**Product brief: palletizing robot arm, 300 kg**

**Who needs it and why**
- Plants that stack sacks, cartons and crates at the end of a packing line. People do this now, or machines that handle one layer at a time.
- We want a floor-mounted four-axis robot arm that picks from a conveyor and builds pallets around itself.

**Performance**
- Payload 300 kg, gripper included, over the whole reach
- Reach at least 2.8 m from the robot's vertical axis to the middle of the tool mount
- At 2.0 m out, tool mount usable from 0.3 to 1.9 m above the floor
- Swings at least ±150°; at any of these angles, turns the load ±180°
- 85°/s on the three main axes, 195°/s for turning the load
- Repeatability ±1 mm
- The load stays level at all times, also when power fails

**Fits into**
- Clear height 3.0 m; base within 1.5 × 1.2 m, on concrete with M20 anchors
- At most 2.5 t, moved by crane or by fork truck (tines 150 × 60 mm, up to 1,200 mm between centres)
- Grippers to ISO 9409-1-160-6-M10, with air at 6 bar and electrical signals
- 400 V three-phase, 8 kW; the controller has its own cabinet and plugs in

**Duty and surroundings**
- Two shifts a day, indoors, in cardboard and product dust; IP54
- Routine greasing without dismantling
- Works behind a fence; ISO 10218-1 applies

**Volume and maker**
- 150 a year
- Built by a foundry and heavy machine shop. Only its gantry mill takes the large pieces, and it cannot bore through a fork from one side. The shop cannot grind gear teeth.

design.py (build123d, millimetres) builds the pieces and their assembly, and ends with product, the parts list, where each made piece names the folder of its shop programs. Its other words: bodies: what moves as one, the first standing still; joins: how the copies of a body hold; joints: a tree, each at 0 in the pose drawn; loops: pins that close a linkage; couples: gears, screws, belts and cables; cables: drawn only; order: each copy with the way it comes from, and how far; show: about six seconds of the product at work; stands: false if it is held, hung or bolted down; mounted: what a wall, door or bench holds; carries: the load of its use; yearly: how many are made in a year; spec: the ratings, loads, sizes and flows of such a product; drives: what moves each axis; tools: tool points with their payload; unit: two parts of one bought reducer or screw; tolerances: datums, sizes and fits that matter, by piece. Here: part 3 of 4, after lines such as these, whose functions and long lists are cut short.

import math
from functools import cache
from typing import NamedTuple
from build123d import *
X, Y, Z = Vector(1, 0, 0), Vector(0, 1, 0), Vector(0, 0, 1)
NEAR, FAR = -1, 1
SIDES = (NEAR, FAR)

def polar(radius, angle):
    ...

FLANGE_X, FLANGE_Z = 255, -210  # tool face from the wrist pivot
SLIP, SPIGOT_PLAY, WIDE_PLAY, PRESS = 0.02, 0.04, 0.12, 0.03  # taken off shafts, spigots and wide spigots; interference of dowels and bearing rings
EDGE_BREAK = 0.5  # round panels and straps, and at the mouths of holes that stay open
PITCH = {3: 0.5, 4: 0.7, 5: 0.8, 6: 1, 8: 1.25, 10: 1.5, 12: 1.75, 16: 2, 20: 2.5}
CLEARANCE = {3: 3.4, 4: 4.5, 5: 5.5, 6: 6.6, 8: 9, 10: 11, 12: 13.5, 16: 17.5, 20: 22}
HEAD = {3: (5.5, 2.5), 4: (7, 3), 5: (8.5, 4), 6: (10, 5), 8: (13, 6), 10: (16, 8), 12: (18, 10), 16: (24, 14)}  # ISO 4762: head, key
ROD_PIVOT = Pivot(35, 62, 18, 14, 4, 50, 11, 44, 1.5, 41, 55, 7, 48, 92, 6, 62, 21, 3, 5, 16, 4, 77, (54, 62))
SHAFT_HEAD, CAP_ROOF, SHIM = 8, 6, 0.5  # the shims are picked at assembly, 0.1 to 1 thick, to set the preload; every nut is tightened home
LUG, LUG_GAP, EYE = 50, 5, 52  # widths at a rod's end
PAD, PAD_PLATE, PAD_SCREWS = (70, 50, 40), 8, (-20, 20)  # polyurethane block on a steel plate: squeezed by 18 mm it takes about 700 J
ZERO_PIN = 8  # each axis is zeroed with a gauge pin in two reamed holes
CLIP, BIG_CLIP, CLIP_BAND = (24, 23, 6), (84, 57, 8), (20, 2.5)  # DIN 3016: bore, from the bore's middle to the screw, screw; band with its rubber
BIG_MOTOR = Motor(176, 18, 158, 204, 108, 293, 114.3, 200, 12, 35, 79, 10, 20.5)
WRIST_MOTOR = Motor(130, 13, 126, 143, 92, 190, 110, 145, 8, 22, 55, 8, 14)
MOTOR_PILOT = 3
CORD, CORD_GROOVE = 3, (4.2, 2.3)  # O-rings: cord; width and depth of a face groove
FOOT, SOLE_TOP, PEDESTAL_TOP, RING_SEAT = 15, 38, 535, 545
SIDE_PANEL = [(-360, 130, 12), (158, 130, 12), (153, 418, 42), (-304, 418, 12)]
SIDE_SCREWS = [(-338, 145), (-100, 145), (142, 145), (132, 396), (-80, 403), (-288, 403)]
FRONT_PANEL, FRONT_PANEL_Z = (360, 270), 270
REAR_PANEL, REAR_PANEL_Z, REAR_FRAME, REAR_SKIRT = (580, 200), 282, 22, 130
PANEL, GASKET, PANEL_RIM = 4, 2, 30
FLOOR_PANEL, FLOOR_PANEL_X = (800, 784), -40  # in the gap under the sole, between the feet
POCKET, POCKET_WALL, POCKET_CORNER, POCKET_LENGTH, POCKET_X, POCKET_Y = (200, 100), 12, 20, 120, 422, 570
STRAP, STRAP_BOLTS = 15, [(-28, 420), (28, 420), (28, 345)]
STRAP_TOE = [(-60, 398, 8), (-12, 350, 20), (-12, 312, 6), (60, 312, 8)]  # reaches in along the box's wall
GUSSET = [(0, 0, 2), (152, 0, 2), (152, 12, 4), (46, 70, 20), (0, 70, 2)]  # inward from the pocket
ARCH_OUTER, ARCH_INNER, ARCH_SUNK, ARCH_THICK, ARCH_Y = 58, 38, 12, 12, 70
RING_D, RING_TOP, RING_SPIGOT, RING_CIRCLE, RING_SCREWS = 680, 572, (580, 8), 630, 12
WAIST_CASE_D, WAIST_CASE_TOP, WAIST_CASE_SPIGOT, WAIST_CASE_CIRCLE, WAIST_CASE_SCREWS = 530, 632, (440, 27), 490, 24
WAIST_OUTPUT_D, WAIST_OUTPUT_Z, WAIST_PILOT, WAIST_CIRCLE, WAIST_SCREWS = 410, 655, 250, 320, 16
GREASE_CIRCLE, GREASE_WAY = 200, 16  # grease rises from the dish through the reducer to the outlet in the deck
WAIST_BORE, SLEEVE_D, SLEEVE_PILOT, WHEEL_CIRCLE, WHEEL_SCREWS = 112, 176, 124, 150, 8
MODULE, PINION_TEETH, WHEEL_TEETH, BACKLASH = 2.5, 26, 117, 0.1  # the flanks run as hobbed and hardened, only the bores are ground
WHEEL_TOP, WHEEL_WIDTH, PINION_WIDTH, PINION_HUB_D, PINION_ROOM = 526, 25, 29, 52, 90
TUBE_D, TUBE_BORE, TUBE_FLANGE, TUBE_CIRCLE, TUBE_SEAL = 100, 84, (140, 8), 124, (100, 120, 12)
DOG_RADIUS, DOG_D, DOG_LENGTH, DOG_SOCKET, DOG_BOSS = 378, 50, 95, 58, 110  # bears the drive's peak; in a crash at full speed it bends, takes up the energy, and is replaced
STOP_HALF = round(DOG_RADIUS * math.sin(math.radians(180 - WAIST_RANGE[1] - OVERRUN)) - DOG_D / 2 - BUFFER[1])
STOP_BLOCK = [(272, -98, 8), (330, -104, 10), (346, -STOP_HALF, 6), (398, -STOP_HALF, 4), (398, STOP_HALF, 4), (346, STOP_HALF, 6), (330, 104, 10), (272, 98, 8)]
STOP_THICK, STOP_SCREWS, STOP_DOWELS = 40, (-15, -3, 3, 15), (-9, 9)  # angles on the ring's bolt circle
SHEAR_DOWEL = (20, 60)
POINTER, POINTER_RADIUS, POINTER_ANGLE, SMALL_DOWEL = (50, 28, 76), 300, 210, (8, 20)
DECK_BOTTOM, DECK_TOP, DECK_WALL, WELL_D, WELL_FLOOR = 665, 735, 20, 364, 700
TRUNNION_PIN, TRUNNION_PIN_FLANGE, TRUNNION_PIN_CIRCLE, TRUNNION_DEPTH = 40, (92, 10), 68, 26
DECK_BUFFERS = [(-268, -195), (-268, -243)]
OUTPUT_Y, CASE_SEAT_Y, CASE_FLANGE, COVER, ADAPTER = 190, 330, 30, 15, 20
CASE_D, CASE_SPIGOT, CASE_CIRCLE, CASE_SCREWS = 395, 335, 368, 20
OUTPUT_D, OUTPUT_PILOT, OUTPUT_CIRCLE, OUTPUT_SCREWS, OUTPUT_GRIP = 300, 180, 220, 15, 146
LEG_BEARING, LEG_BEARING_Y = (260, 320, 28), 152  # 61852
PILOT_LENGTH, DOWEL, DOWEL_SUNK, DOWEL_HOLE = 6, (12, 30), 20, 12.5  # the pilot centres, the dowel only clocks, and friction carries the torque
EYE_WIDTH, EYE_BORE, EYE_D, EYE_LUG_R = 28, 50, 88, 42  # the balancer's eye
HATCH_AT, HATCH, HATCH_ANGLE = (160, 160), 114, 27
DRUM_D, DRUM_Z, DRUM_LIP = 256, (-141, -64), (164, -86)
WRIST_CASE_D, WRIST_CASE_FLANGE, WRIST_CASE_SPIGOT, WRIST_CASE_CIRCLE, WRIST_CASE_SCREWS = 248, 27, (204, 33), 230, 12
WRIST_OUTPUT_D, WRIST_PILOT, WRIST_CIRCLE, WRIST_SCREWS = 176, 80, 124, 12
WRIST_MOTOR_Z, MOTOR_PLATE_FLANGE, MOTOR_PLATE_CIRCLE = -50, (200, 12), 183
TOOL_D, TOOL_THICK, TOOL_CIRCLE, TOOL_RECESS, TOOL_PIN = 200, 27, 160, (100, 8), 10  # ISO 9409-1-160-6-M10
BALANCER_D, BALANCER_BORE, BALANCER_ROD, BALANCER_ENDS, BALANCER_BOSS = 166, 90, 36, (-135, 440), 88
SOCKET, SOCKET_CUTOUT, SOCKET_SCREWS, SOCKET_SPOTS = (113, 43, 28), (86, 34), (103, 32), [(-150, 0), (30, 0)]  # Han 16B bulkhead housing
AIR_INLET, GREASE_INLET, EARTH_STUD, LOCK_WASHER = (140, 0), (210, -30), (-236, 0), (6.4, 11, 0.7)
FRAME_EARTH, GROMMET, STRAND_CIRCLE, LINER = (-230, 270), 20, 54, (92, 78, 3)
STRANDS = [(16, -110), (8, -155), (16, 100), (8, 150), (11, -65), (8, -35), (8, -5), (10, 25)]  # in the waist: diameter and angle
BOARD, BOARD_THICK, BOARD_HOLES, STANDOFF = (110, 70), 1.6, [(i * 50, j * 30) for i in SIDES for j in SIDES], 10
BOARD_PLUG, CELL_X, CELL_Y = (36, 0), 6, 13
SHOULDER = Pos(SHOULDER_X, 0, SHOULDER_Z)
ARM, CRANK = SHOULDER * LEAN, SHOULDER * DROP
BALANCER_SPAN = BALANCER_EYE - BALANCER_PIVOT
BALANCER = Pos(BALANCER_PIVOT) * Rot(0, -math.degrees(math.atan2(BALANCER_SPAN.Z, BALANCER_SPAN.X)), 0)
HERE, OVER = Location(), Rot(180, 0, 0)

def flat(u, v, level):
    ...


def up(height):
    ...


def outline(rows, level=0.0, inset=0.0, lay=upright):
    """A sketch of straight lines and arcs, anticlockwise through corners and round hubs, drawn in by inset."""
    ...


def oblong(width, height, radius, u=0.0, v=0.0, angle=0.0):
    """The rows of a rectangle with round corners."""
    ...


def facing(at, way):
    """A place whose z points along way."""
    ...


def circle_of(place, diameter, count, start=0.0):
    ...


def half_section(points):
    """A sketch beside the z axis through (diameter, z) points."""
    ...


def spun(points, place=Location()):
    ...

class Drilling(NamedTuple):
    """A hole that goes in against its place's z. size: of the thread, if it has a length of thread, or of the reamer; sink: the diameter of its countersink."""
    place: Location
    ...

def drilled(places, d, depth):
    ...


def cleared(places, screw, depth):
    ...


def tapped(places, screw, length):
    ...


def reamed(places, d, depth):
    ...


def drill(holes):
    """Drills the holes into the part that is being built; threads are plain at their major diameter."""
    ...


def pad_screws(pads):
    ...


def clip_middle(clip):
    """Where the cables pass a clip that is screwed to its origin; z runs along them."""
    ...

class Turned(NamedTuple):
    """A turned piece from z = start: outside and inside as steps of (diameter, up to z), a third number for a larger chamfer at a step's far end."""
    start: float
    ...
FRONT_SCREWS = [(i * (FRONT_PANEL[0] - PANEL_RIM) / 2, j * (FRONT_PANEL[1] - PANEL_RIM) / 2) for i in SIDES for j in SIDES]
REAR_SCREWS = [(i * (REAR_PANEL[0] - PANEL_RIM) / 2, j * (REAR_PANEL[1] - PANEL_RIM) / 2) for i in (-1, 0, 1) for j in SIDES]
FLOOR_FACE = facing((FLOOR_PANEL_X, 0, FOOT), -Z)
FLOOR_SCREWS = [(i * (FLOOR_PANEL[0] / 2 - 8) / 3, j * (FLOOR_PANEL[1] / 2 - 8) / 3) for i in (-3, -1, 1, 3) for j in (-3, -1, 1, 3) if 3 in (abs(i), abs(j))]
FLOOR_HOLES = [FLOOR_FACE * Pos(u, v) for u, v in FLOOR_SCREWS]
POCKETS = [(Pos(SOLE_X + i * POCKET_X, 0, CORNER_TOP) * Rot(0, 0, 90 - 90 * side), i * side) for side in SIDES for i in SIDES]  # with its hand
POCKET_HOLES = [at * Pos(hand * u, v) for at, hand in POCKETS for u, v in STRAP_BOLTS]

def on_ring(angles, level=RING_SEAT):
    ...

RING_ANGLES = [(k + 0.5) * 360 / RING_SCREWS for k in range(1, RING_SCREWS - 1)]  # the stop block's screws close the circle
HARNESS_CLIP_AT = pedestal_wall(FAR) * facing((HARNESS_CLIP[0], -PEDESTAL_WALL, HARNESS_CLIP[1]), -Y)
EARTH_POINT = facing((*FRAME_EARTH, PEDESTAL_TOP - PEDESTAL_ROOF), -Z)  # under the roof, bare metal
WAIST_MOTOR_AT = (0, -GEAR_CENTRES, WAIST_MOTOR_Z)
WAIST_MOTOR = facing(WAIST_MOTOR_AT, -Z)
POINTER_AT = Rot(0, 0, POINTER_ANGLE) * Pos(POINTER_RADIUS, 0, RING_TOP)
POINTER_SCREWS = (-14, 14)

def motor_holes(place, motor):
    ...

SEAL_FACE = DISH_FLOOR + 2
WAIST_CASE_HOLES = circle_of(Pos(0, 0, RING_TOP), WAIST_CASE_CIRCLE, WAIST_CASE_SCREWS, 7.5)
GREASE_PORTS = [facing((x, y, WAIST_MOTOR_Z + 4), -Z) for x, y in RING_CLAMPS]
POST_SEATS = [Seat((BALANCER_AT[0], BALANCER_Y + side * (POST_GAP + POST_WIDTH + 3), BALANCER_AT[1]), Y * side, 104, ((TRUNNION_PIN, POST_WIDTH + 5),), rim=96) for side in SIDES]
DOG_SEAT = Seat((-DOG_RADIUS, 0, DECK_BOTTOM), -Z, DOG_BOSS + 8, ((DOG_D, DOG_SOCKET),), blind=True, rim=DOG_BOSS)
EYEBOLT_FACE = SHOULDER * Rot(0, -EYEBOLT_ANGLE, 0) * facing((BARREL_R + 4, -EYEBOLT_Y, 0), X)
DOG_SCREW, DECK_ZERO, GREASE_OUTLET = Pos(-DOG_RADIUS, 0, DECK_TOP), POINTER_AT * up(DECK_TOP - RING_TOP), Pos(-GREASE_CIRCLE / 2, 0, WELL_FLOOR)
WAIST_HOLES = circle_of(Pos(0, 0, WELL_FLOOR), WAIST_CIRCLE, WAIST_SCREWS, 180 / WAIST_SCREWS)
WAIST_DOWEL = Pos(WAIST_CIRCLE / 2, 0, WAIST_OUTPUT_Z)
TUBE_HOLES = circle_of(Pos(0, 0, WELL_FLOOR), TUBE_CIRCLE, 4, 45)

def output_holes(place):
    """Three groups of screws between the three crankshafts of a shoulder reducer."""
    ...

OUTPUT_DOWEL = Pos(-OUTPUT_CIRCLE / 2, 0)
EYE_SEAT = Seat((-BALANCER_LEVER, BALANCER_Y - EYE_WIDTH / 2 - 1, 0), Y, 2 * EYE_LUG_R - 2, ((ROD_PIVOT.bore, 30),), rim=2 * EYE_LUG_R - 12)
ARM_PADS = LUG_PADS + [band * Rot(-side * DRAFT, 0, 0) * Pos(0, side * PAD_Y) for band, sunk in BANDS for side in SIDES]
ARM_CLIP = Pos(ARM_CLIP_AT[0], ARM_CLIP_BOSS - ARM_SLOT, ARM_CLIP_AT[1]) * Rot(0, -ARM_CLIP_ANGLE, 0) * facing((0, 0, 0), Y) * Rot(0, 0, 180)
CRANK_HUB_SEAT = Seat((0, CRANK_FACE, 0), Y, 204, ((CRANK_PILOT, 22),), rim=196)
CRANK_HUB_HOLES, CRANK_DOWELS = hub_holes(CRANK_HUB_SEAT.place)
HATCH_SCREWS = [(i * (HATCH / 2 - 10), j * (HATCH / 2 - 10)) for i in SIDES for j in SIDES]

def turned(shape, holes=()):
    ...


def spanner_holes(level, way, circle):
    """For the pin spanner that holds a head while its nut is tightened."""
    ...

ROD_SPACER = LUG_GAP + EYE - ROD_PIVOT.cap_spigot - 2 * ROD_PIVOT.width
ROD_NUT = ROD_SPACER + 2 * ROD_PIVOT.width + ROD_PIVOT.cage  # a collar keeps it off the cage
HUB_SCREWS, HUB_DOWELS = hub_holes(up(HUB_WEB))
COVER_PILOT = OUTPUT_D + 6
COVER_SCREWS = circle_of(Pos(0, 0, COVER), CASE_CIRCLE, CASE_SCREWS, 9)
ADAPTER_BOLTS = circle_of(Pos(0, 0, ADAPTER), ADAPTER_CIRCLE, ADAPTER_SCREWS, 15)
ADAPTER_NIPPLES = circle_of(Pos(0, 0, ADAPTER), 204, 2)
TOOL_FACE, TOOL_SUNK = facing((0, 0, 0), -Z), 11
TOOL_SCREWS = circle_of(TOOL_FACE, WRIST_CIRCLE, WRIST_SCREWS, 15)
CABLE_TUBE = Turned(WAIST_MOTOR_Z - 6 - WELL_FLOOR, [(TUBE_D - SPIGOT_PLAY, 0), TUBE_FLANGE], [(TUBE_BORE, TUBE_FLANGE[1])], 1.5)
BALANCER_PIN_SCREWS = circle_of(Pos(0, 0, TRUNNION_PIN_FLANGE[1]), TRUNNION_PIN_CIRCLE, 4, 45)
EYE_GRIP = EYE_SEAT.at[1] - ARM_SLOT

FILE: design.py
EYE_PIN = Turned(-EYE_GRIP - ROD_PIVOT.nut_width - 2, [(ROD_PIVOT.bore, 4 - EYE_GRIP), (ROD_PIVOT.bore - SLIP, 0), (EYE_BORE - 0.04, EYE_WIDTH + 2), (EYE_BORE + 10, EYE_WIDTH + 9)])  # its stem bends with 50 MPa
EYE_PIN_HOLES = spanner_holes(EYE_PIN.end, Z, 40)


def make_eye_pin():
    return turned(EYE_PIN, EYE_PIN_HOLES)


def toothed(teeth):
    """A sketch of an involute gear, 20 degrees, with a tooth on +x."""
    pitch = MODULE * teeth / 2
    base, root, tip = pitch * math.cos(math.radians(20)), pitch - 1.25 * MODULE, pitch + MODULE
    involute = lambda r: math.sqrt((r / base) ** 2 - 1) - math.acos(base / r)
    half = lambda r: math.degrees((math.pi * MODULE / 2 - BACKLASH) / (2 * pitch) + involute(pitch) - involute(max(r, base)))
    start = max(root, base)
    radii = [start + (tip - start) * k / 4 for k in range(5)]
    edges = []
    for k in range(teeth):
        spot = lambda r, angle: Vector(*polar(r, k * 360 / teeth + angle))
        for way in (-1, 1):
            edges.append(Edge.make_spline([spot(r, way * half(r)) for r in radii]))
            if start > root:
                edges.append(Edge.make_line(spot(root, way * half(root)), spot(start, way * half(start))))
        edges.append(Edge.make_three_point_arc(spot(tip, -half(tip)), spot(tip, 0), spot(tip, half(tip))))
        edges.append(Edge.make_three_point_arc(spot(root, half(root)), spot(root, 180 / teeth), spot(root, 360 / teeth - half(root))))
    return Face(Wire(edges))


WHEEL = Turned(0, [(MODULE * (WHEEL_TEETH + 2), WHEEL_WIDTH)], [(SLEEVE_PILOT, WHEEL_WIDTH)], 0.5)
WHEEL_BOLTS = circle_of(facing((0, 0, 0), -Z), WHEEL_CIRCLE, WHEEL_SCREWS)
WHEEL_HOLES = cleared(WHEEL_BOLTS, 8, WHEEL_WIDTH + 2)
SHAFT_SHOULDER = 4
PINION_LENGTH = BIG_MOTOR.shaft_length - SHAFT_SHOULDER + 1
PINION = Turned(0, [(PINION_HUB_D, PINION_LENGTH - PINION_WIDTH), (MODULE * (PINION_TEETH + 2), PINION_LENGTH)], [(BIG_MOTOR.shaft, PINION_LENGTH)], 0.5)
PINION_WASHER = Turned(0, [(46, 5)], [(CLEARANCE[8], 5)], 0.5)


def bore_section(shape):
    return half_section([(0, shape.start), *shape.contour(True), (0, shape.end)])


def keyway(motor, low, high):
    return Solid.make_box(motor.key_top + 0.3, motor.key, high - low, Plane((0, -motor.key / 2, low)))


def make_waist_wheel():
    with BuildPart() as wheel:
        extrude(toothed(WHEEL_TEETH), WHEEL_WIDTH, Z)
        revolve(bore_section(WHEEL), Axis.Z, mode=Mode.SUBTRACT)
        drill(WHEEL_HOLES)
    return wheel.part


def make_waist_pinion():
    with BuildPart() as pinion:
        extrude(Pos(0, 0, PINION_LENGTH) * toothed(PINION_TEETH), PINION_WIDTH, -Z)
        revolve(Turned(0, [(PINION_HUB_D, PINION_LENGTH - PINION_WIDTH + 1)], edge=0.5).section(), Axis.Z)
        revolve(bore_section(PINION), Axis.Z, mode=Mode.SUBTRACT)
        add(keyway(BIG_MOTOR, 0, PINION_LENGTH), mode=Mode.SUBTRACT)  # DIN 6885
    return pinion.part


def make_pinion_washer():
    return turned(PINION_WASHER)


# ======== Sawn pieces
POINTER_BOLTS = [Pos(x, 0, POINTER[2]) for x in POINTER_SCREWS]
POINTER_HOLES = [*cleared(POINTER_BOLTS, 8, POINTER[2] + 2), *reamed([up(POINTER[2])], ZERO_PIN, 20), *reamed([OVER], SMALL_DOWEL[0], 12)]


def make_zero_pointer():
    """Dowelled to the ring; at the waist's zero, the gauge pin drops into it through the deck."""
    with BuildPart() as pointer:
        Box(*POINTER, align=(Align.CENTER, Align.CENTER, Align.MIN))
        drill(POINTER_HOLES)
    return pointer.part


@cache
def make_fork_pocket():
    with BuildPart() as pocket:
        with BuildSketch(Plane.YZ):
            RectangleRounded(*POCKET, POCKET_CORNER)
            RectangleRounded(POCKET[0] - 2 * POCKET_WALL, POCKET[1] - 2 * POCKET_WALL, POCKET_CORNER - POCKET_WALL, mode=Mode.SUBTRACT)
        extrude(amount=POCKET_LENGTH / 2, both=True)
    return pocket.part


# ======== Pieces cut from sheet and plate
def sheet(rows, thick, holes=(), windows=(), broken=()):
    """holes: (u, v, diameter); windows: the sketches of cut-outs; broken: the levels of the faces whose outer edge is chamfered."""
    with BuildPart() as part:
        extrude(outline(rows, lay=flat), thick, Z)
        for level in broken:
            chamfer(part.edges().filter_by_position(Axis.Z, level - 0.1, level + 0.1), EDGE_BREAK)
        for window in windows:
            extrude(window, thick, Z, mode=Mode.SUBTRACT)
        for u, v, d in holes:
            with Locations((u, v)):
                Hole(d / 2)
    return part.part


def screw_holes(spots, screw=6):
    return [(u, v, CLEARANCE[screw] + 0.4) for u, v in spots]


def gasket(rows, spots):
    """At its free thickness; the screws squeeze it by about a fifth"""
    return sheet(rows, GASKET, screw_holes(spots), [outline(rows, 0, PANEL_RIM - 2, flat)])


@cache
def make_side_panel():
    """Turned over for the far side, so either face may lie outside."""
    return sheet(SIDE_PANEL, PANEL, screw_holes(SIDE_SCREWS), broken=(0, PANEL))


@cache
def make_side_gasket():
    return gasket(SIDE_PANEL, SIDE_SCREWS)


def make_front_panel():
    return sheet(oblong(*FRONT_PANEL, 16), PANEL, [*screw_holes(FRONT_SCREWS), *((u, v, 4.2) for u, v in BOARD_HOLES)], broken=(PANEL,))


def make_front_gasket():
    return gasket(oblong(*FRONT_PANEL, 16), FRONT_SCREWS)


SOCKET_HOLES = [(i * SOCKET_SCREWS[0] / 2, j * SOCKET_SCREWS[1] / 2) for i in SIDES for j in SIDES]
CONNECTOR_TAPS = tapped([Pos(x + u, y + v, PANEL) for x, y in SOCKET_SPOTS for u, v in SOCKET_HOLES], 4, PANEL + 2)


def make_connector_panel():
    with BuildPart() as panel:
        add(sheet(oblong(*REAR_PANEL, 16), PANEL, [*screw_holes(REAR_SCREWS), (*AIR_INLET, 16.5), (*GREASE_INLET, 16.5), (*EARTH_STUD, CLEARANCE[6])], [outline(oblong(*SOCKET_CUTOUT, 3, *spot), lay=flat) for spot in SOCKET_SPOTS], (PANEL,)))
        drill(CONNECTOR_TAPS)
    return panel.part


def make_connector_gasket():
    return gasket(oblong(*REAR_PANEL, 16), REAR_SCREWS)


def make_floor_panel():
    return sheet(oblong(*FLOOR_PANEL, 6), PANEL, screw_holes(FLOOR_SCREWS), broken=(PANEL,))


def make_floor_gasket():
    return gasket(oblong(*FLOOR_PANEL, 6), FLOOR_SCREWS)


@cache
def make_forearm_cover():
    return sheet(oblong(HATCH, HATCH, 12), PANEL, screw_holes(HATCH_SCREWS))


STRAP_HOLES = cleared([Pos(u, v, STRAP) for u, v in STRAP_BOLTS], 16, STRAP + 2)


@cache
def make_pocket_strap():
    """Turned over for the pockets of the other hand."""
    end = POCKET_Y + POCKET[0] / 2 - 6
    with BuildPart() as strap:
        extrude(outline([*STRAP_TOE, (POCKET_LENGTH / 2, end, 8), (-POCKET_LENGTH / 2, end, 8)], lay=flat), STRAP, Z)
        chamfer([edge for face in strap.faces().filter_by(Plane.XY) for edge in face.edges()], EDGE_BREAK)
        drill(STRAP_HOLES)
    return strap.part


@cache
def make_pocket_gusset():
    return sheet(GUSSET, STRAP)


@cache
def make_lifting_arch():
    with BuildPart() as arch:
        with BuildSketch():
            with Locations((0, -ARCH_SUNK)):
                Circle(ARCH_OUTER)
                Circle(ARCH_INNER, mode=Mode.SUBTRACT)
            Rectangle(2 * ARCH_OUTER, ARCH_OUTER, align=(Align.CENTER, Align.MIN), mode=Mode.INTERSECT)
        extrude(amount=ARCH_THICK)
    return arch.part


BLOCK_BUFFERS = [facing((DOG_RADIUS - 4, side * STOP_HALF, STOP_THICK / 2), Y * side) for side in SIDES]
STOP_BLOCK_HOLES = [*cleared(on_ring(STOP_SCREWS, STOP_THICK), 16, STOP_THICK + 2), *reamed(on_ring(STOP_DOWELS, STOP_THICK), SHEAR_DOWEL[0] - PRESS, STOP_THICK + 2), *tapped(BLOCK_BUFFERS, 8, 12)]


def make_stop_block():
    """Two dowels take the dog's blow into the ring, and four screws go through the ring into the pedestal."""
    with BuildPart() as block:
        extrude(outline(STOP_BLOCK, lay=flat), STOP_THICK, Z)
        drill(STOP_BLOCK_HOLES)
    return block.part


def make_battery_board():
    pegs = [(CELL_X - u, side * CELL_Y + v, 2.6) for side in SIDES for u, v in ((2.75, -6), (49.2, 6))]  # Keystone 2460 cell holders
    return sheet(oblong(*BOARD, 3), BOARD_THICK, [*((u, v, 3.2) for u, v in BOARD_HOLES), *pegs])


# ======== Bought parts
def thread(male, d, pitch, start, end):
    return {"male": male, "d": d, "pitch": pitch, "from": list(start), "to": list(end)}


def threads_of(holes):
    return [thread(False, h.size, PITCH[h.size], h.place.position, (h.place * Pos(0, 0, -h.thread)).position) for h in holes if h.thread]


def stud(d, length):
    return [thread(True, d, PITCH[d], (0, 0, 0), (0, 0, -length))]


def round_part(points, holes=()):
    with BuildPart() as part:
        revolve(half_section(points), Axis.Z)
        if holes:
            drill(holes)
    return part.part


def screw_with_socket(points, key, depth):
    with BuildPart() as screw:
        revolve(half_section(points), Axis.Z)
        with BuildSketch(Plane.XY.offset(points[-1][1])):
            RegularPolygon(key / 2, 6, major_radius=False)
        extrude(amount=-depth, mode=Mode.SUBTRACT)
    return screw.part


@cache
def cap_screw(d, length):
    head, key = HEAD[d]
    return screw_with_socket([(0, -length), (d - 1, -length), (d, 0.5 - length), (d, 0), (head, 0), (head, 0.9 * d), (0.88 * head, d), (0, d)], key, 0.55 * d)


@cache
def button_screw(length):
    return screw_with_socket([(0, -length), (4.8, -length), (6, 0.6 - length), (6, 0), (10.5, 0), (10.5, 0.5), (9.5, 1.3), (4.8, 3.3), (0, 3.3)], 4, 2.1)


@cache
def grease_plug():
    return screw_with_socket([(0, -10), (8.8, -10), (10, -9.4), (10, 0), (0, 0)], 5, 4)


@cache
def hex_nut(d, across, height):
    with BuildPart() as nut:
        with BuildSketch():
            RegularPolygon(across / 2, 6, major_radius=False)
            Circle(d / 2, mode=Mode.SUBTRACT)
        extrude(amount=height)
    return nut.part


@cache
def dowel(d, length):
    return turned(Turned(0, [(d, length)], edge=d / 10))


@cache
def sleeve(bore, outside, length, edge=0.5):
    return turned(Turned(0, [(outside, length)], [(bore, length)], edge))


def seal_size(pivot):
    return pivot.sleeve_d, pivot.seal_d, pivot.seal_width


@cache
def lip_seal(bore, outside, width):
    """As fitted: its rubber rim is 0.3 larger when free."""
    lip = bore + (outside - bore) * 0.3
    return round_part([(lip, 0), (outside - 1, 0), (outside, 0.5), (outside, width), (outside - 2.4, width), (outside - 2.4, 1.6), (lip + 2, 1.6), (lip + 1, width - 1), (bore, width - 2), (bore, width - 3)])

@cache
def o_ring(bore):
    with BuildPart() as ring:
        Torus((bore + CORD) / 2, CORD / 2)
    return ring.part


def raceway(pivot):
    small = pivot.seal_d - 5
    return round(small + 0.55 * pivot.cup, 1), small


@cache
def bearing_cone(pivot):
    """With its rollers and cage; the large end is at z = 0."""
    large, small = raceway(pivot)
    return round_part([(pivot.bore + 2, 0), (pivot.nut_face + 2, 0), (large - 2, 2), (large, pivot.width - pivot.cup), (small, pivot.width), (pivot.sleeve_d + 4, pivot.width), (pivot.sleeve_d + 3, pivot.width - 2),
                       (pivot.sleeve_d + 1, pivot.width), (pivot.bore + 2, pivot.width), (pivot.bore, pivot.width - 1), (pivot.bore, 1)])


@cache
def bearing_cup(pivot):
    large, small = raceway(pivot)
    front = pivot.width - pivot.cup
    return round_part([(large + 0.06, front), (pivot.outside - 0.6, front), (pivot.outside, front + 0.3), (pivot.outside, pivot.width - 1), (pivot.outside - 2, pivot.width), (small + 0.06, pivot.width)])


def leg_ring(outer):
    """The inner ring with its balls, or the outer ring with their groove."""
    bore, outside, width = LEG_BEARING
    middle, rim, way = (bore + outside) / 2 + 0.06 * outer, outside if outer else bore, -1 if outer else 1
    return round_part([(rim + 4 * way, 0), (middle, 0), *main_bearing((bore + outside) / 2, 7, width - 7, 0.06 * outer), (middle, width), (rim + 4 * way, width), (rim, width - 2), (rim, 2)])


@cache
def shim(pivot):
    bore, outside = pivot.shim[0] + 0.1, pivot.shim[1] - 0.2
    return round_part([(bore, 0), (outside, 0), (outside, SHIM), (bore, SHIM)])


@cache
def locknut(pivot):
    with BuildPart() as nut:
        revolve(half_section([(pivot.bore, 0), (pivot.nut_face, 0), (pivot.nut_d, 2), (pivot.nut_d, pivot.nut_width - 4), (pivot.nut_face, pivot.nut_width - 3.5),
                              (pivot.nut_face - 1, pivot.nut_width), (pivot.bore, pivot.nut_width)]), Axis.Z)
        with PolarLocations(pivot.nut_d / 2, 4):
            Box(5, 7, 3 * pivot.nut_width, mode=Mode.SUBTRACT)
    return nut.part


@cache
def grease_nipple():
    return round_part([(0, -6), (6, -6), (6, 0), (8, 0), (8, 2.5), (5.5, 2.5), (2, 0.8), (0, 0.8)])


def inlet_nipple():
    """On a bulkhead fitting with an M16 body, for a hose."""
    with BuildPart() as nipple:
        revolve(half_section([(0, -26), (16, -26), (16, 0), (7, 0), (7, 6), (5, 14), (6.5, 16), (4, 18), (0, 18)]), Axis.Z)
        with BuildSketch():
            RegularPolygon(9.5, 6, major_radius=False)
        extrude(amount=6)
    return nipple.part


def hose_fitting():
    with BuildPart() as fitting:
        revolve(half_section([(0, -7), (10, -7), (10, 0), (12, 0), (12, 16), (0, 16)]), Axis.Z)
        with BuildSketch():
            RegularPolygon(7, 6, major_radius=False)
        extrude(amount=6)
    return fitting.part


@cache
def stop_pad():
    length, width, height = PAD
    with BuildPart() as pad:
        loft([outline(oblong(length, width, 5), z, edge, flat) for z, edge in ((0, 0), (height - 2, 0), (height, 2))], ruled=True)
        drill([*cleared(pad_screws([up(height)]), 8, height + 1), *(Drilling(at, 14, height - PAD_PLATE, point=0) for at in pad_screws([up(height)]))])
    return pad.part


@cache
def cable_clip(bore, reach, screw):
    width, thick = CLIP_BAND
    with BuildPart() as clip:
        with Locations(clip_middle((bore, reach, screw))):
            Cylinder(bore / 2 + thick, width)
        with Locations((0, -reach, 0)):
            Box(width, reach + 10, thick, align=(Align.CENTER, Align.MIN, Align.MIN))
        with Locations(clip_middle((bore, reach, screw))):
            Cylinder(bore / 2, width, mode=Mode.SUBTRACT)
        drill(cleared([up(thick)], screw, thick + 1))
    return clip.part


def tube_liner():
    flange, bore, thick = LINER
    return round_part([(bore + 4, -thick), (flange, -thick), (flange, 0), (TUBE_BORE, 0), (TUBE_BORE, GROMMET - 1), (TUBE_BORE - 2, GROMMET), (bore, GROMMET), (bore, 2 - thick)])


@cache
def buffer(d, height):
    return round_part([(0, -10), (8, -10), (8, 0), (d, 0), (d, height - 2), (d - 4, height), (0, height)])


@cache
def eyebolt():
    with BuildPart() as bolt:
        revolve(half_section([(0, -17), (10, -17), (10, 0), (25, 0), (22, 8), (0, 8)]), Axis.Z)
        with Locations((0, 0, 22.5)):
            Torus(17.5, 4.6, rotation=(90, 0, 0))
    return bolt.part


def rotor_profile(motor, gap=0.0):
    drum, end = 0.58 * motor.body + 2 * gap, motor.body_length - 40
    return [(motor.shaft + 10 + gap / 5, 0), (motor.shaft + 10 + gap / 5, 30 - gap), (drum, 30 - gap), (drum, end + gap), (30 + gap / 5, end + gap), (30 + gap / 5, motor.length - 20 + gap), (0, motor.length - 20 + gap)]


def motor_plugs(motor):
    """Where the power cable and the encoder cable leave."""
    return [facing((-0.36 * motor.body, -0.65 * motor.body, motor.body_length - back * motor.body), -X) for back in (0.32, 0.08)]


@cache
def motor_stator(motor):
    with BuildPart() as stator:
        extrude(outline(oblong(motor.flange, motor.flange, motor.flange / 9), lay=flat), motor.flange_thick, Z)
        with BuildSketch(Plane.XY.offset(motor.flange_thick)):
            RectangleRounded(motor.body, motor.body, 6)
            with PolarLocations(motor.circle / 2 + 4, 4, 45):
                Circle(HEAD[motor.screw][0] / 2 + 8, mode=Mode.SUBTRACT)
        extrude(amount=motor.body_length - motor.flange_thick)
        loft([outline(oblong(motor.cap, motor.cap, 12), z, edge, flat) for z, edge in ((motor.body_length, 0), (motor.length - 4, 0), (motor.length, 4))], ruled=True)
        Cylinder(motor.pilot / 2 - SLIP, MOTOR_PILOT, align=(Align.CENTER, Align.CENTER, Align.MAX))
        with Locations((0, -motor.body * 0.62, motor.body_length - 0.21 * motor.body)):
            Box(0.4 * motor.body, 0.32 * motor.body, 0.42 * motor.body)
        for plug, d in zip(motor_plugs(motor), (0.2 * motor.body, 0.13 * motor.body)):
            with Locations(plug):
                Cylinder(d / 2, 0.2 * motor.body, align=(Align.CENTER, Align.CENTER, Align.MAX))
        room = rotor_profile(motor, 0.5)
        revolve(half_section([(0, -MOTOR_PILOT), (room[0][0], -MOTOR_PILOT), *room[1:]]), Axis.Z, mode=Mode.SUBTRACT)
        drill(cleared(motor_holes(Pos(0, 0, motor.flange_thick), motor), motor.screw, motor.flange_thick + 1))
    return stator.part


def shaft_tap(motor):
    return tapped([facing((0, 0, -motor.shaft_length), -Z)], 8, 22)


@cache
def motor_rotor(motor):
    with BuildPart() as rotor:
        shaft, drum = motor.shaft - SLIP, rotor_profile(motor)
        revolve(half_section([(0, -motor.shaft_length), (shaft - 2, -motor.shaft_length), (shaft, 1 - motor.shaft_length), (shaft, -SHAFT_SHOULDER), (drum[0][0], -SHAFT_SHOULDER), *drum[1:]]), Axis.Z)
        with Locations((0, 0, 3 - motor.shaft_length)):
            Box(motor.key_top, motor.key - SLIP, motor.shaft_length - 19, align=(Align.MIN, Align.CENTER, Align.MIN))
        drill(shaft_tap(motor))
    return rotor.part


@cache
def input_gear(motor, sleeve_d, gear_d, length):
    """From the motor's face: a keyed sleeve, and the teeth that drive the reducer's crank gears. A centre bolt draws it onto the shaft's shoulder."""
    end = -motor.shaft_length - 10
    with BuildPart() as gear:
        revolve(half_section([(motor.shaft + 2, -SHAFT_SHOULDER), (sleeve_d, -SHAFT_SHOULDER), (sleeve_d, end), (gear_d, end), (gear_d, 1 - length), (gear_d - 2, -length),
                              (CLEARANCE[8], -length), (CLEARANCE[8], end + 8), (motor.shaft, end + 8), (motor.shaft, -SHAFT_SHOULDER - 1)]), Axis.Z)
        add(keyway(motor, end + 8, 0), mode=Mode.SUBTRACT)
    return gear.part


def gear_room(motor, sleeve_d, gear_d, length, face, top):
    """The bore for the input gear and its bolt's head in a reducer's output, whose top lies under the motor's face."""
    end, floor = face - motor.shaft_length - 11, face - length - 10
    return [(sleeve_d + 2, top), (sleeve_d + 2, end), (gear_d + 0.2, end), (gear_d + 0.2, floor), (0, floor)]


def main_bearing(d, low, high, gap=0.0):
    """The rib by which a reducer's output runs in its case."""
    return [(d + gap, low - gap / 2), (d + 14 + gap, low - gap / 2), (d + 14 + gap, high + gap / 2), (d + gap, high + gap / 2)]


# Shoulder reducer, z outward from its output face
CASE_SEAT, CASE_TOP = CASE_SEAT_Y - OUTPUT_Y, CASE_SEAT_Y + CASE_FLANGE - OUTPUT_Y
MOTOR_FACE, SHOULDER_GEAR, CASE_RING = CASE_TOP + COVER + ADAPTER, (56, 30, 160), 320


def face_groove(ring, level, way):
    """The section of a groove for an O-ring of this bore, from the inside outward; way: toward its floor."""
    inner, outer, floor = ring - 1, ring - 1 + 2 * CORD_GROOVE[0], level + way * CORD_GROOVE[1]
    return [(inner, level), (inner, floor), (outer, floor), (outer, level)]


@cache
def shoulder_case():
    return round_part([(OUTPUT_D + 0.2, 18), (CASE_SPIGOT - 3, 18), (CASE_SPIGOT - WIDE_PLAY, 21), (CASE_SPIGOT - WIDE_PLAY, CASE_SEAT), (CASE_D, CASE_SEAT), (CASE_D, CASE_TOP),
                       *face_groove(CASE_RING, CASE_TOP, -1)[::-1], (COVER_PILOT, CASE_TOP), (COVER_PILOT, CASE_TOP - 6),
                       (OUTPUT_D + 0.2, CASE_TOP - 6), *main_bearing(OUTPUT_D, 40, 140, 0.2)[::-1]], cleared(circle_of(Pos(0, 0, CASE_TOP), CASE_CIRCLE, CASE_SCREWS, 9), 12, CASE_FLANGE + 1))


@cache
def shoulder_output():
    top, pilot = CASE_TOP - 6, OUTPUT_PILOT - WIDE_PLAY
    bolts = output_holes(Pos(0, 0, top))
    return round_part([(0, -PILOT_LENGTH), (pilot - 2, -PILOT_LENGTH), (pilot, 1 - PILOT_LENGTH), (pilot, 0), (OUTPUT_D, 0), *main_bearing(OUTPUT_D, 40, 140), (OUTPUT_D, top), *gear_room(BIG_MOTOR, *SHOULDER_GEAR, MOTOR_FACE, top)],
                      [*cleared(bolts, 16, top + 1), *(Drilling(at, 26, top - OUTPUT_GRIP, point=0) for at in bolts), *drilled([OUTPUT_DOWEL * Rot(180, 0, 0)], DOWEL_HOLE, 17)])


# Waist reducer, in its place
WAIST_BOTTOM, SLEEVE_BODY, WAIST_CASE_RING, WAIST_OUTPUT_RING = RING_TOP - WAIST_CASE_SPIGOT[1], 140, 445, 270
WAIST_OUTPUT_TAPS = tapped([Pos(0, 0, WAIST_OUTPUT_Z - WELL_FLOOR) * at for at in WAIST_HOLES], 16, 30)
SLEEVE_TAPS = tapped([Pos(0, 0, WHEEL_TOP) * at for at in WHEEL_BOLTS], 8, 13)


def waist_case():
    spigot = WAIST_CASE_SPIGOT[0] - WIDE_PLAY
    return round_part([(WAIST_OUTPUT_D + 0.2, WAIST_BOTTOM), (spigot - 2, WAIST_BOTTOM), (spigot, WAIST_BOTTOM + 1), (spigot, RING_TOP), *face_groove(WAIST_CASE_RING, RING_TOP, 1),
                       (WAIST_CASE_D, RING_TOP), (WAIST_CASE_D, WAIST_CASE_TOP - 2), (WAIST_CASE_D - 4, WAIST_CASE_TOP),
                       (460, WAIST_CASE_TOP), (456, WAIST_OUTPUT_Z - 5), (WAIST_OUTPUT_D + 0.2, WAIST_OUTPUT_Z - 5), *main_bearing(WAIST_OUTPUT_D, 560, 635, 0.2)[::-1]],
                      cleared([Pos(0, 0, WAIST_CASE_TOP - RING_TOP) * at for at in WAIST_CASE_HOLES], 12, WAIST_CASE_TOP - RING_TOP + 1))


def waist_output():
    pilot, top = WAIST_PILOT - WIDE_PLAY, WAIST_OUTPUT_Z + PILOT_LENGTH
    return round_part([(SLEEVE_BODY + 0.2, WAIST_BOTTOM), (WAIST_OUTPUT_D, WAIST_BOTTOM), *main_bearing(WAIST_OUTPUT_D, 560, 635), (WAIST_OUTPUT_D, WAIST_OUTPUT_Z),
                       *face_groove(WAIST_OUTPUT_RING, WAIST_OUTPUT_Z, -1)[::-1], (pilot, WAIST_OUTPUT_Z), (pilot, top - 1), (pilot - 2, top), (WAIST_BORE, top),
                       (WAIST_BORE, 630.2), (SLEEVE_BODY + 0.2, 630.2), *main_bearing(SLEEVE_BODY, 560, 615, 0.2)[::-1]],
                      [*WAIST_OUTPUT_TAPS, *reamed([WAIST_DOWEL], DOWEL[0], 17), *drilled(circle_of(up(top), GREASE_CIRCLE, 3, 180), GREASE_WAY, top - WAIST_BOTTOM + 1)])


def waist_sleeve():
    pilot, low = SLEEVE_PILOT - SLIP, WHEEL_TOP - PILOT_LENGTH
    return round_part([(WAIST_BORE, low), (pilot - 2, low), (pilot, low + 1), (pilot, WHEEL_TOP), (SLEEVE_D, WHEEL_TOP), (SLEEVE_D, WAIST_BOTTOM - 2), (SLEEVE_BODY, WAIST_BOTTOM - 2),
                       *main_bearing(SLEEVE_BODY, 560, 615), (SLEEVE_BODY, 630), (WAIST_BORE, 630)], SLEEVE_TAPS)


# Wrist reducer, z up from its output face
WRIST_SEAT, WRIST_GEAR, WRIST_CASE_RING = DRUM_Z[0] - FLANGE_Z - TOOL_THICK, (38, 20, 116), 207
WRIST_TOP, WRIST_FACE = WRIST_SEAT + WRIST_CASE_SPIGOT[1], WRIST_MOTOR_Z - FLANGE_Z - TOOL_THICK
WRIST_OUTPUT_TAPS = tapped(TOOL_SCREWS, 10, 22)
WRIST_CASE_BOLTS = circle_of(facing((0, 0, WRIST_SEAT - WRIST_CASE_FLANGE), -Z), WRIST_CASE_CIRCLE, WRIST_CASE_SCREWS, 15)


def wrist_case():
    spigot, low = WRIST_CASE_SPIGOT[0] - WIDE_PLAY, WRIST_SEAT - WRIST_CASE_FLANGE
    return round_part([(WRIST_OUTPUT_D + 0.2, 3), (200, 3), (202, low), (WRIST_CASE_D, low), (WRIST_CASE_D, WRIST_SEAT), *face_groove(WRIST_CASE_RING, WRIST_SEAT, -1)[::-1],
                       (spigot, WRIST_SEAT), (spigot, WRIST_TOP - 1), (spigot - 2, WRIST_TOP),
                       (WRIST_OUTPUT_D + 0.2, WRIST_TOP), *main_bearing(WRIST_OUTPUT_D, 14, 64, 0.2)[::-1]], cleared(WRIST_CASE_BOLTS, 10, WRIST_CASE_FLANGE + 1))


def wrist_output():
    pilot = WRIST_PILOT - SPIGOT_PLAY
    return round_part([(0, -PILOT_LENGTH), (pilot - 2, -PILOT_LENGTH), (pilot, 1 - PILOT_LENGTH), (pilot, 0), (WRIST_OUTPUT_D, 0), *main_bearing(WRIST_OUTPUT_D, 14, 64), (WRIST_OUTPUT_D, WRIST_TOP),
                       *gear_room(WRIST_MOTOR, *WRIST_GEAR, WRIST_FACE, WRIST_TOP)], [*WRIST_OUTPUT_TAPS, *reamed([TOOL_FACE * Pos(-WRIST_CIRCLE / 2, 0)], SMALL_DOWEL[0], 11)])


# Balance cylinder, x from its trunnions toward its eye
ALONG = Rot(0, 90, 0)
BALANCER_EYEBOLT = Pos(BALANCER_ENDS[0] - 78, 0, 30)


def balancer_case():
    rear, front = BALANCER_ENDS
    with BuildPart() as case:
        add(spun([(0, rear - 100), (60, rear - 100), (60, rear - 55), (BALANCER_D - 22, rear - 18), (BALANCER_D, rear + 4), (BALANCER_D, front - 6), (BALANCER_D - 12, front), (80, front), (80, front + 15),
                  (BALANCER_ROD + 0.1, front + 15), (BALANCER_ROD + 0.1, front - 20), (BALANCER_BORE, front - 20), (BALANCER_BORE, rear - 20), (0, rear - 20)], ALONG))
        for side in SIDES:
            mouth = facing((0, side * BALANCER_BOSS, 0), Y * side)
            add(spun([(0, 0), (70, 0), (76, -20), (0, -20)], mouth))
            drill([Drilling(mouth, TRUNNION_PIN, TRUNNION_DEPTH, point=0)])
        add(spun([(0, 0), (28, 0), (28, -8), (0, -8)], BALANCER_EYEBOLT))
        drill(tapped([BALANCER_EYEBOLT], 10, 20))
    return case.part


def balancer_rod():
    span, rear = BALANCER_SPAN.length, BALANCER_ENDS[0] - 15
    with BuildPart() as rod:
        add(spun([(0, rear), (BALANCER_BORE - 0.1, rear), (BALANCER_BORE - 0.1, rear + 30), (BALANCER_ROD, rear + 30), (BALANCER_ROD, span - 85), (EYE_WIDTH - 2, span - 70), (EYE_WIDTH - 2, span - 35), (0, span - 35)], ALONG))
        with Locations(facing((span, 0, 0), Y)):
            Cylinder(EYE_D / 2, EYE_WIDTH)
            Hole(EYE_BORE / 2)
    return rod.part


@cache
def socket():
    with BuildPart() as housing:
        extrude(outline(oblong(*SOCKET[:2], 5), lay=flat), 5, Z)
        extrude(outline(oblong(SOCKET_CUTOUT[0] + 6, SOCKET[1], 5), lay=flat), SOCKET[2], Z)
        extrude(outline(oblong(SOCKET_CUTOUT[0] - 2, SOCKET_CUTOUT[1] - 2, 3), lay=flat), 14, -Z)
        extrude(outline(oblong(SOCKET_CUTOUT[0] - 4, SOCKET_CUTOUT[1], 3), SOCKET[2], lay=flat), 14, -Z, mode=Mode.SUBTRACT)
        drill(cleared([Pos(u, v, 5) for u, v in SOCKET_HOLES], 4, 6))
    return housing.part


@cache
def cable_grommet():
    with BuildPart() as grommet:
        add(round_part([(0, 0), (TUBE_BORE - 4, 0), (TUBE_BORE, 2), (TUBE_BORE, GROMMET), (0, GROMMET)]))
        for d, angle in STRANDS:
            with Locations(polar(STRAND_CIRCLE / 2, angle)):
                Hole(d / 2)
    return grommet.part


@cache
def port_fitting(bore):
    """A bulkhead fitting with an M16 body, for a hose or a cable."""
    with BuildPart() as fitting:
        with BuildSketch():
            RegularPolygon(9.5, 6, major_radius=False)
        extrude(amount=14)
        Cylinder(8, 26, align=(Align.CENTER, Align.CENTER, Align.MAX))
        Hole(bore / 2)
    return fitting.part


# ======== The robot, in the order in which it is put together
LAYOUT, JOINS = {}, []


def axis_of(place):
    return [round(v, 6) for v in (place * up(1)).position - place.position]


def lay(name, body, place):
    """Notes a copy of a piece on a body, and gives the copy's name."""
    LAYOUT.setdefault(name, []).append((body, place))
    return f"{name}-{len(LAYOUT[name])}"


def last(name):
    return f"{name}-{len(LAYOUT[name])}"


def places(name):
    return [place for body, place in LAYOUT[name]]


def fit(name, body, spots, travel, way=None):
    """The steps that put copies in, each along its own z unless a way is given."""
    steps = {}
    for place in spots if isinstance(spots, list) else [spots]:
        steps.setdefault(tuple(way or axis_of(place)), []).append(lay(name, body, place))
    return [{"put": names, "from": list(way), "travel": travel} for way, names in steps.items()]


def fit_round_corner(name, body, place, first, second):
    """The step for a copy that comes along its second move and then along its first."""
    return [{"put": [lay(name, body, place)], "path": [list(first), list(second)]}]


def fit_unit(parts, way, travel):
    return [{"put": [lay(*part) for part in parts], "from": list(way), "travel": travel}]


def aside(name, steps, way, travel):
    return [{"group": name, "steps": steps}, {"put": ["@" + name], "from": list(way), "travel": travel}]


def pressed(steps, host):
    JOINS.extend([name, host, "press"] for step in steps for name in step["put"])
    return steps


def fit_bearing(size, place, inner, outer, way):
    return fit_unit([(f"{size} bearing cone", inner, place), (f"{size} bearing cup", outer, place)], way, 90)


def fit_cap(size, pivot, place, body):
    return [*fit(f"{size} cap", body, place, 40), *fit(f"Cap screw M{pivot.screw}", body, circle_of(place * up(pivot.cap_flange), pivot.circle, pivot.screws), 40),
            *fit("Grease nipple", body, place * up(pivot.cap_height), 20)]


def fit_fork(size, pivot, centre, inner, outer, fork, boss_face, ear, capped=SIDES):
    """A shaft that is clamped to the inner link and runs in the fork's ears, on two bearings back to back. The seals' lips point outward, so that spent grease passes them."""
    steps, grip = [], ear - pivot.cap_spigot
    ways = {side: centre * facing((0, 0, 0), Y * side) for side in SIDES}
    for out in ways.values():
        steps += fit(f"{size} shim", inner, out * up(boss_face), 90) + pressed(fit(f"{size} seal", outer, out * up(grip - pivot.width - pivot.cage) * OVER, 70, axis_of(out)), fork)
        steps += fit(f"{size} spacer", inner, out * up(boss_face + SHIM), 90) + fit_bearing(size, out * up(grip) * OVER, inner, outer, axis_of(out))
    steps += fit(f"{size} shaft", inner, ways[NEAR], 2 * ear + 30, Y) + fit(f"{size} locknut", inner, ways[NEAR] * up(grip), 30)
    return steps + [step for side in capped for step in fit_cap(size, pivot, ways[side] * up(ear), outer)]


def fit_rod_end(eye, lug, rod, rod_copy, pin_is_in=False):
    """Two bearings face to face on a pin: a rod that only pulls and pushes may align itself. eye: the face of the rod's eye under its cap."""
    face, way = eye * up(-EYE - LUG_GAP), axis_of(eye)
    middle, top = (face * up(ROD_SPACER + k * ROD_PIVOT.width) for k in (1, 2))
    pin = [] if pin_is_in else fit_round_corner("Rod pin", lug, face, Vector(way) * -124, Z * 260)
    return [*pressed(fit("Rod seal", rod, face * up(ROD_SPACER - ROD_PIVOT.cage) * OVER, 70, way), rod_copy), *pin,
            *fit("Rod spacer", lug, face, 80), *fit_bearing("Rod", middle * OVER, lug, rod, way), *fit_bearing("Rod", middle, lug, rod, way),
            *fit("Rod shim", rod, top, 20), *fit("Rod collar", lug, top, 30), *fit("Rod locknut", lug, face * up(ROD_NUT), 30), *fit_cap("Rod", ROD_PIVOT, eye, rod)]


def fit_pads(body, pads):
    return [*fit("Stop pad", body, pads, 30), *fit("Pad screw", body, [at * up(PAD_PLATE) for at in pad_screws(pads)], 55)]


def fit_clip(body, place, travel):
    """It comes in along its screw, and is slid over its hole."""
    aside_by = (place * Pos(0, CLIP[1] / 2, 4)).position - place.position
    return [*fit_round_corner("Cable clip", body, place, aside_by, Vector(axis_of(place)) * travel), *fit("Clip screw", body, place * up(CLIP_BAND[1]), travel + 10)]


def face_ring(name, body, place):
    """An O-ring in a recess under a face."""
    return fit(name, body, place * up(-CORD_GROOVE[1] / 2), 20)


def fit_servo(name, motor, place, body, rotor, reducer, bolt, length):
    """The motor takes its reducer's input gear on the bench, and goes in with it."""
    way = axis_of(place)
    bench = [{"put": [lay(f"{name} stator", body, place), lay(f"{name} rotor", rotor, place)]}, *fit(f"{reducer} reducer input", rotor, place, 100, -Vector(way)), *fit(bolt, rotor, place * up(-length) * OVER, 110)]
    return [*face_ring(f"{name} O-ring", body, place * up(-MOTOR_PILOT)), *aside(f"{rotor} motor", bench, way, length + 20),
            *fit(f"{name} screw", body, motor_holes(place * up(motor.flange_thick), motor), 60)]


def stretch(body, place, *rows):
    """Points of a cable's way in a link's own coordinates: (x, y, z), then the heading."""
    return [[body, list((place * Pos(row[:3])).position), list(((place * Pos(row[3:])).position - place.position).normalized())] for row in rows]


def through_clip(body, place, clip, way=1):
    """The way of a bundle's middle into a clip and out of it."""
    return stretch(body, place * clip_middle(clip), *((0, 0, way * side * (CLIP_BAND[0] / 2 + 2), 0, 0, way) for side in SIDES))


def carried(rows, beside):
    """Places along a bundle's middle, z along it, that bend with it and never twist; the first one's x lies beside."""
    spots, before = [], Vector(rows[0][2])
    for body, at, way in rows:
        way = Vector(way)
        if before.cross(way).length > 1e-6:
            beside = beside.rotate(Axis((0, 0, 0), before.cross(way)), before.get_angle(way))
        spots.append((body, Plane(at, beside, way).location))
        before = way
    return spots


# From the grommet that turns, down the axis and round a loose loop to the grommet on the pedestal's wall: 1.2 m take the waist's twist, 145 degrees a metre
HARNESS = carried([*stretch("turntable", HERE, (0, 0, WELL_FLOOR + 6, *Z), (0, 0, WELL_FLOOR - GROMMET - 2, *Z)),
                   *stretch("frame", HERE, (0, 0, 225, *Z), (125, 0, 90, *-X), (255, 150, 85, *-Y)), *through_clip("frame", HARNESS_CLIP_AT, BIG_CLIP)[::-1]], X)[::-1]


def pedestal_steps():
    steps = [{"put": [lay("Pedestal", "frame", HERE)]}, *fit("Earth lock washer", "frame", EARTH_POINT, 10), *fit("Frame earth screw", "frame", EARTH_POINT * up(LOCK_WASHER[2]), 25)]
    anchor = [{"put": [lay("Harness clip", "frame", HARNESS_CLIP_AT)]}, *fit("Cable grommet", "frame", HARNESS[0][1] * up(2), 40)]
    JOINS.append([last("Cable grommet"), last("Harness clip"), "clamp"])
    steps += [*aside("harness clip", anchor, axis_of(HARNESS_CLIP_AT), 40), *fit_round_corner("Harness screw", "frame", HARNESS_CLIP_AT * up(CLIP_BAND[1]), Vector(axis_of(HARNESS_CLIP_AT)) * 250, Z * 500),
              *fit("Floor gasket", "frame", FLOOR_FACE, 20), *fit("Floor panel", "frame", FLOOR_FACE * up(GASKET), 20),  # while the pedestal lies on its side
              *fit("Panel screw", "frame", [at * up(GASKET + PANEL) for at in FLOOR_HOLES], 25)]
    for k, (at, hand) in enumerate(POCKETS, 1):
        parts = [{"put": [lay("Pocket strap", "frame", at if hand > 0 else at * up(STRAP) * Rot(0, 180, 0))]}, *fit("Fork pocket", "frame", at * Pos(0, POCKET_Y, STRAP + POCKET[1] / 2), 40),
                 *fit("Pocket gusset", "frame", at * Plane((STRAP / 2, POCKET_Y - POCKET[0] / 2, STRAP), -Y, -X).location, 40, -at.y_axis.direction),
                 *fit("Lifting arch", "frame", at * Pos(0, POCKET_Y + ARCH_Y + ARCH_THICK / 2, STRAP + POCKET[1]) * Rot(90, 0, 0), 40, Z)]
        JOINS.extend([last(name), last(to), "weld"] for name, to in (("Pocket strap", "Fork pocket"), ("Lifting arch", "Fork pocket"), ("Pocket gusset", "Fork pocket"), ("Pocket gusset", "Pocket strap")))  # MAG fillets
        steps += aside(f"fork pocket {k}", parts, Z, 60)
    return [*steps, *fit("Pocket bolt", "frame", [at * up(STRAP) for at in POCKET_HOLES], 60)]


def waist_steps():
    meshed, pinion = Rot(0, 0, 180 / WHEEL_TEETH - 90), Pos(WAIST_MOTOR_AT) * up(SHAFT_SHOULDER) * Rot(0, 0, 90)
    wheel = meshed * up(WHEEL_TOP - WHEEL_WIDTH)
    motor = [{"put": [lay("Servo stator", "frame", WAIST_MOTOR), lay("Servo rotor", "waist rotor", WAIST_MOTOR * Rot(0, 0, -90))]}, *fit("Waist pinion", "waist rotor", pinion, 90),
             *fit("Pinion washer", "waist rotor", pinion * up(PINION_LENGTH), 20), *fit("Pinion screw, thread lock", "waist rotor", pinion * up(PINION_LENGTH + PINION_WASHER.end), 40)]
    ring = [{"put": [lay("Waist ring", "frame", HERE)]}, *pressed(fit("Tube seal", "frame", up(SEAL_FACE - TUBE_SEAL[2] - 2), 30), "Waist ring-1")]
    table = [{"put": [lay("Turntable", "turntable", HERE)]}, *fit("Waist dog", "turntable", DOG_SEAT.place, 80), *fit("Dog screw", "turntable", DOG_SCREW, 50)]
    tube = [{"put": [lay("Cable tube", "turntable", up(WELL_FLOOR))]}, *pressed(fit("Tube liner", "turntable", up(WELL_FLOOR + CABLE_TUBE.start), 30, -Z), "Cable tube-1")]
    drive = [{"put": [lay("Waist reducer case", "frame", HERE), lay("Waist reducer output", "turntable", HERE), lay("Waist reducer sleeve", "waist input", meshed)]},
             *pressed(fit("Output dowel", "turntable", WAIST_DOWEL * up(-DOWEL[1] / 2), 30), "Waist reducer output-1"),  # while the anvil reaches the output's back
             *fit("Waist wheel", "waist input", wheel, 40, -Z), *fit("Wheel screw", "waist input", [wheel * at for at in WHEEL_BOLTS], 50),
             *fit("Waist case O-ring", "frame", up(RING_TOP + CORD_GROOVE[1] / 2), 100, -Z), *aside("sealed ring", ring, -Z, 120),
             *fit("Waist case screw", "frame", [at * up(WAIST_CASE_TOP - RING_TOP) for at in WAIST_CASE_HOLES], 100),
             *fit("Hose fitting", "frame", GREASE_PORTS[0], 20), *fit("Grease plug", "frame", GREASE_PORTS[1:], 20), *face_ring("Servo O-ring", "frame", WAIST_MOTOR * up(-MOTOR_PILOT)),
             *aside("waist motor", motor, -Z, 110), *fit("Servo screw", "frame", motor_holes(WAIST_MOTOR * up(BIG_MOTOR.flange_thick), BIG_MOTOR), 60)]
    steps = [*aside("waist drive", drive, Z, 400), *fit("Ring screw", "frame", on_ring(RING_ANGLES, RING_TOP), 70),
             *fit("Stop block", "frame", up(RING_TOP), 30), *fit("Stop block screw", "frame", on_ring(STOP_SCREWS, RING_TOP + STOP_THICK), 110)]
    dowels = pressed(pressed(fit("Shear dowel", "frame", on_ring(STOP_DOWELS, RING_SEAT + 1), 80), "Waist ring-1"), "Stop block-1")
    return [*steps, *dowels, *fit("Buffer", "frame", [up(RING_TOP) * at for at in BLOCK_BUFFERS], 20), *pressed(fit("Small dowel", "frame", POINTER_AT * up(-SMALL_DOWEL[1] / 2), 30), "Waist ring-1"),
            *fit("Zero pointer", "frame", POINTER_AT, 30), *fit("Pointer screw", "frame", [POINTER_AT * at for at in POINTER_BOLTS], 120),
            *face_ring("Waist output O-ring", "turntable", up(WAIST_OUTPUT_Z)),
            *aside("turntable", table, Z, 160), *fit("Turntable screw", "turntable", WAIST_HOLES, 90), *fit("Grease plug", "turntable", GREASE_OUTLET, 20),
            *face_ring("Tube O-ring", "turntable", up(WELL_FLOOR)), *aside("cable tube", tube, Z, 280), *fit("Tube screw", "turntable", [at * up(TUBE_FLANGE[1]) for at in TUBE_HOLES], 30),
            *pressed(fit("Cable grommet", "turntable", up(WELL_FLOOR - GROMMET), 40), "Cable tube-1"),
            *fit("Buffer", "turntable", [Pos(x, y, DECK_TOP) for x, y in DECK_BUFFERS], 20), *fit("Eyebolt", "turntable", EYEBOLT_FACE * Rot(0, 0, 90), 25)]


def output_face(side):
    return facing((0, side * OUTPUT_Y, 0), Y * side)


def fit_reducer(side, link, moved):
    """link: where the driven link lies."""
    return fit_unit([("Shoulder reducer case", "turntable", SHOULDER * output_face(side)), ("Shoulder reducer output", moved, link * output_face(side))], Y * side, 170)


def fit_output_dowel(side, link, moved, host):
    return pressed(fit("Output dowel", moved, link * output_face(side) * OUTPUT_DOWEL * up(-DOWEL_SUNK), 30), host)


def close_drive(side, link, moved, rotor):
    """Bolts, cover, adapter and motor of one side. The output's face and bolts take liquid gasket."""
    fixed, turning = SHOULDER * output_face(side), link * output_face(side)
    cover, adapter, motor = fixed * up(CASE_TOP), fixed * up(CASE_TOP + COVER), fixed * up(MOTOR_FACE) * Rot(0, 0, 0 if side == NEAR else -90)
    return [*fit("Output bolt", moved, output_holes(turning * up(OUTPUT_GRIP)), 210), *face_ring("Case O-ring", "turntable", cover),
            *fit("Reducer cover", "turntable", cover, 50), *fit("Case screw", "turntable", [cover * at for at in COVER_SCREWS], 90), *face_ring("Adapter O-ring", "turntable", adapter),
            *fit("Motor adapter", "turntable", adapter, 50), *fit("Adapter screw", "turntable", [adapter * at for at in ADAPTER_BOLTS], 50), *fit("Grease nipple", "turntable", [adapter * at for at in ADAPTER_NIPPLES], 20),
            *fit_servo("Servo", BIG_MOTOR, motor, "turntable", rotor, "Shoulder", "Gear bolt, thread lock", SHOULDER_GEAR[2])]


def hoisted(name, steps, along, way):
    """A group that is let down along a way beside its place, and then slid onto its pilot."""
    return [{"group": name, "steps": steps}, {"put": ["@" + name], "path": [list(along), list(way)]}]


def shoulder_steps():
    """The near reducer carries the lower arm, the arm's leg bearing the hub, and the hub the crank."""
    hub, bearing = CRANK * CRANK_HUB_SEAT.place, ARM * facing((0, LEG_BEARING_Y, 0), Y)
    JOINS.append(["Leg bearing inner ring-1", "Crank hub-1", "press"])  # the reducers locate arm and hub along the axis, so the outer ring slides in its seat
    arm = [{"put": [lay("Lower arm", "lower arm", ARM)]}, *fit_output_dowel(NEAR, ARM, "lower arm", "Lower arm-1"), *fit_pads("lower arm", [ARM * pad for pad in ARM_PADS]), *fit_clip("lower arm", ARM * ARM_CLIP, 20)]
    with_bearing = [{"put": [lay("Crank hub", "crank", hub)]}, *fit_unit([("Leg bearing inner ring", "crank", bearing), ("Leg bearing outer ring", "lower arm", bearing)], -Y, 130),
                    *fit_output_dowel(FAR, CRANK, "crank", "Crank hub-1")]
    return [*fit_reducer(NEAR, ARM, "lower arm"), *hoisted("lower arm", arm, Y * 12, Z * 500), *close_drive(NEAR, ARM, "lower arm", "arm rotor"),
            *aside("crank hub", with_bearing, Y, 280), *fit_round_corner("Crank", "crank", CRANK, Y * -14, Vector(-300, 0, 400)), *fit("Hub screw", "crank", [hub * at for at in HUB_SCREWS], 270),
            *pressed(fit("Shear dowel", "crank", [CRANK * at * up(-SHEAR_DOWEL[1] / 2) for at in CRANK_DOWELS], 300), "Crank-1"),
            *fit_reducer(FAR, CRANK, "crank"), *close_drive(FAR, CRANK, "crank", "crank rotor")]


def balancer_steps():
    eye, pins = ARM * EYE_SEAT.place, [seat.place for seat in POST_SEATS]
    return [*fit_unit([("Balancer case", "balancer", BALANCER), ("Balancer rod", "balancer rod", BALANCER)], (-1, 0, 0), 700), *fit("Eyebolt", "balancer", BALANCER * BALANCER_EYEBOLT, 25),
            *fit("Balancer pin", "turntable", pins, 100), *fit("Balancer pin screw", "turntable", [pin * at for pin in pins for at in BALANCER_PIN_SCREWS], 40),
            *fit("Eye pin", "lower arm", eye, 100), *fit_round_corner("Rod locknut", "lower arm", eye * up(-EYE_GRIP) * OVER, Y * -20, Z * 300)]
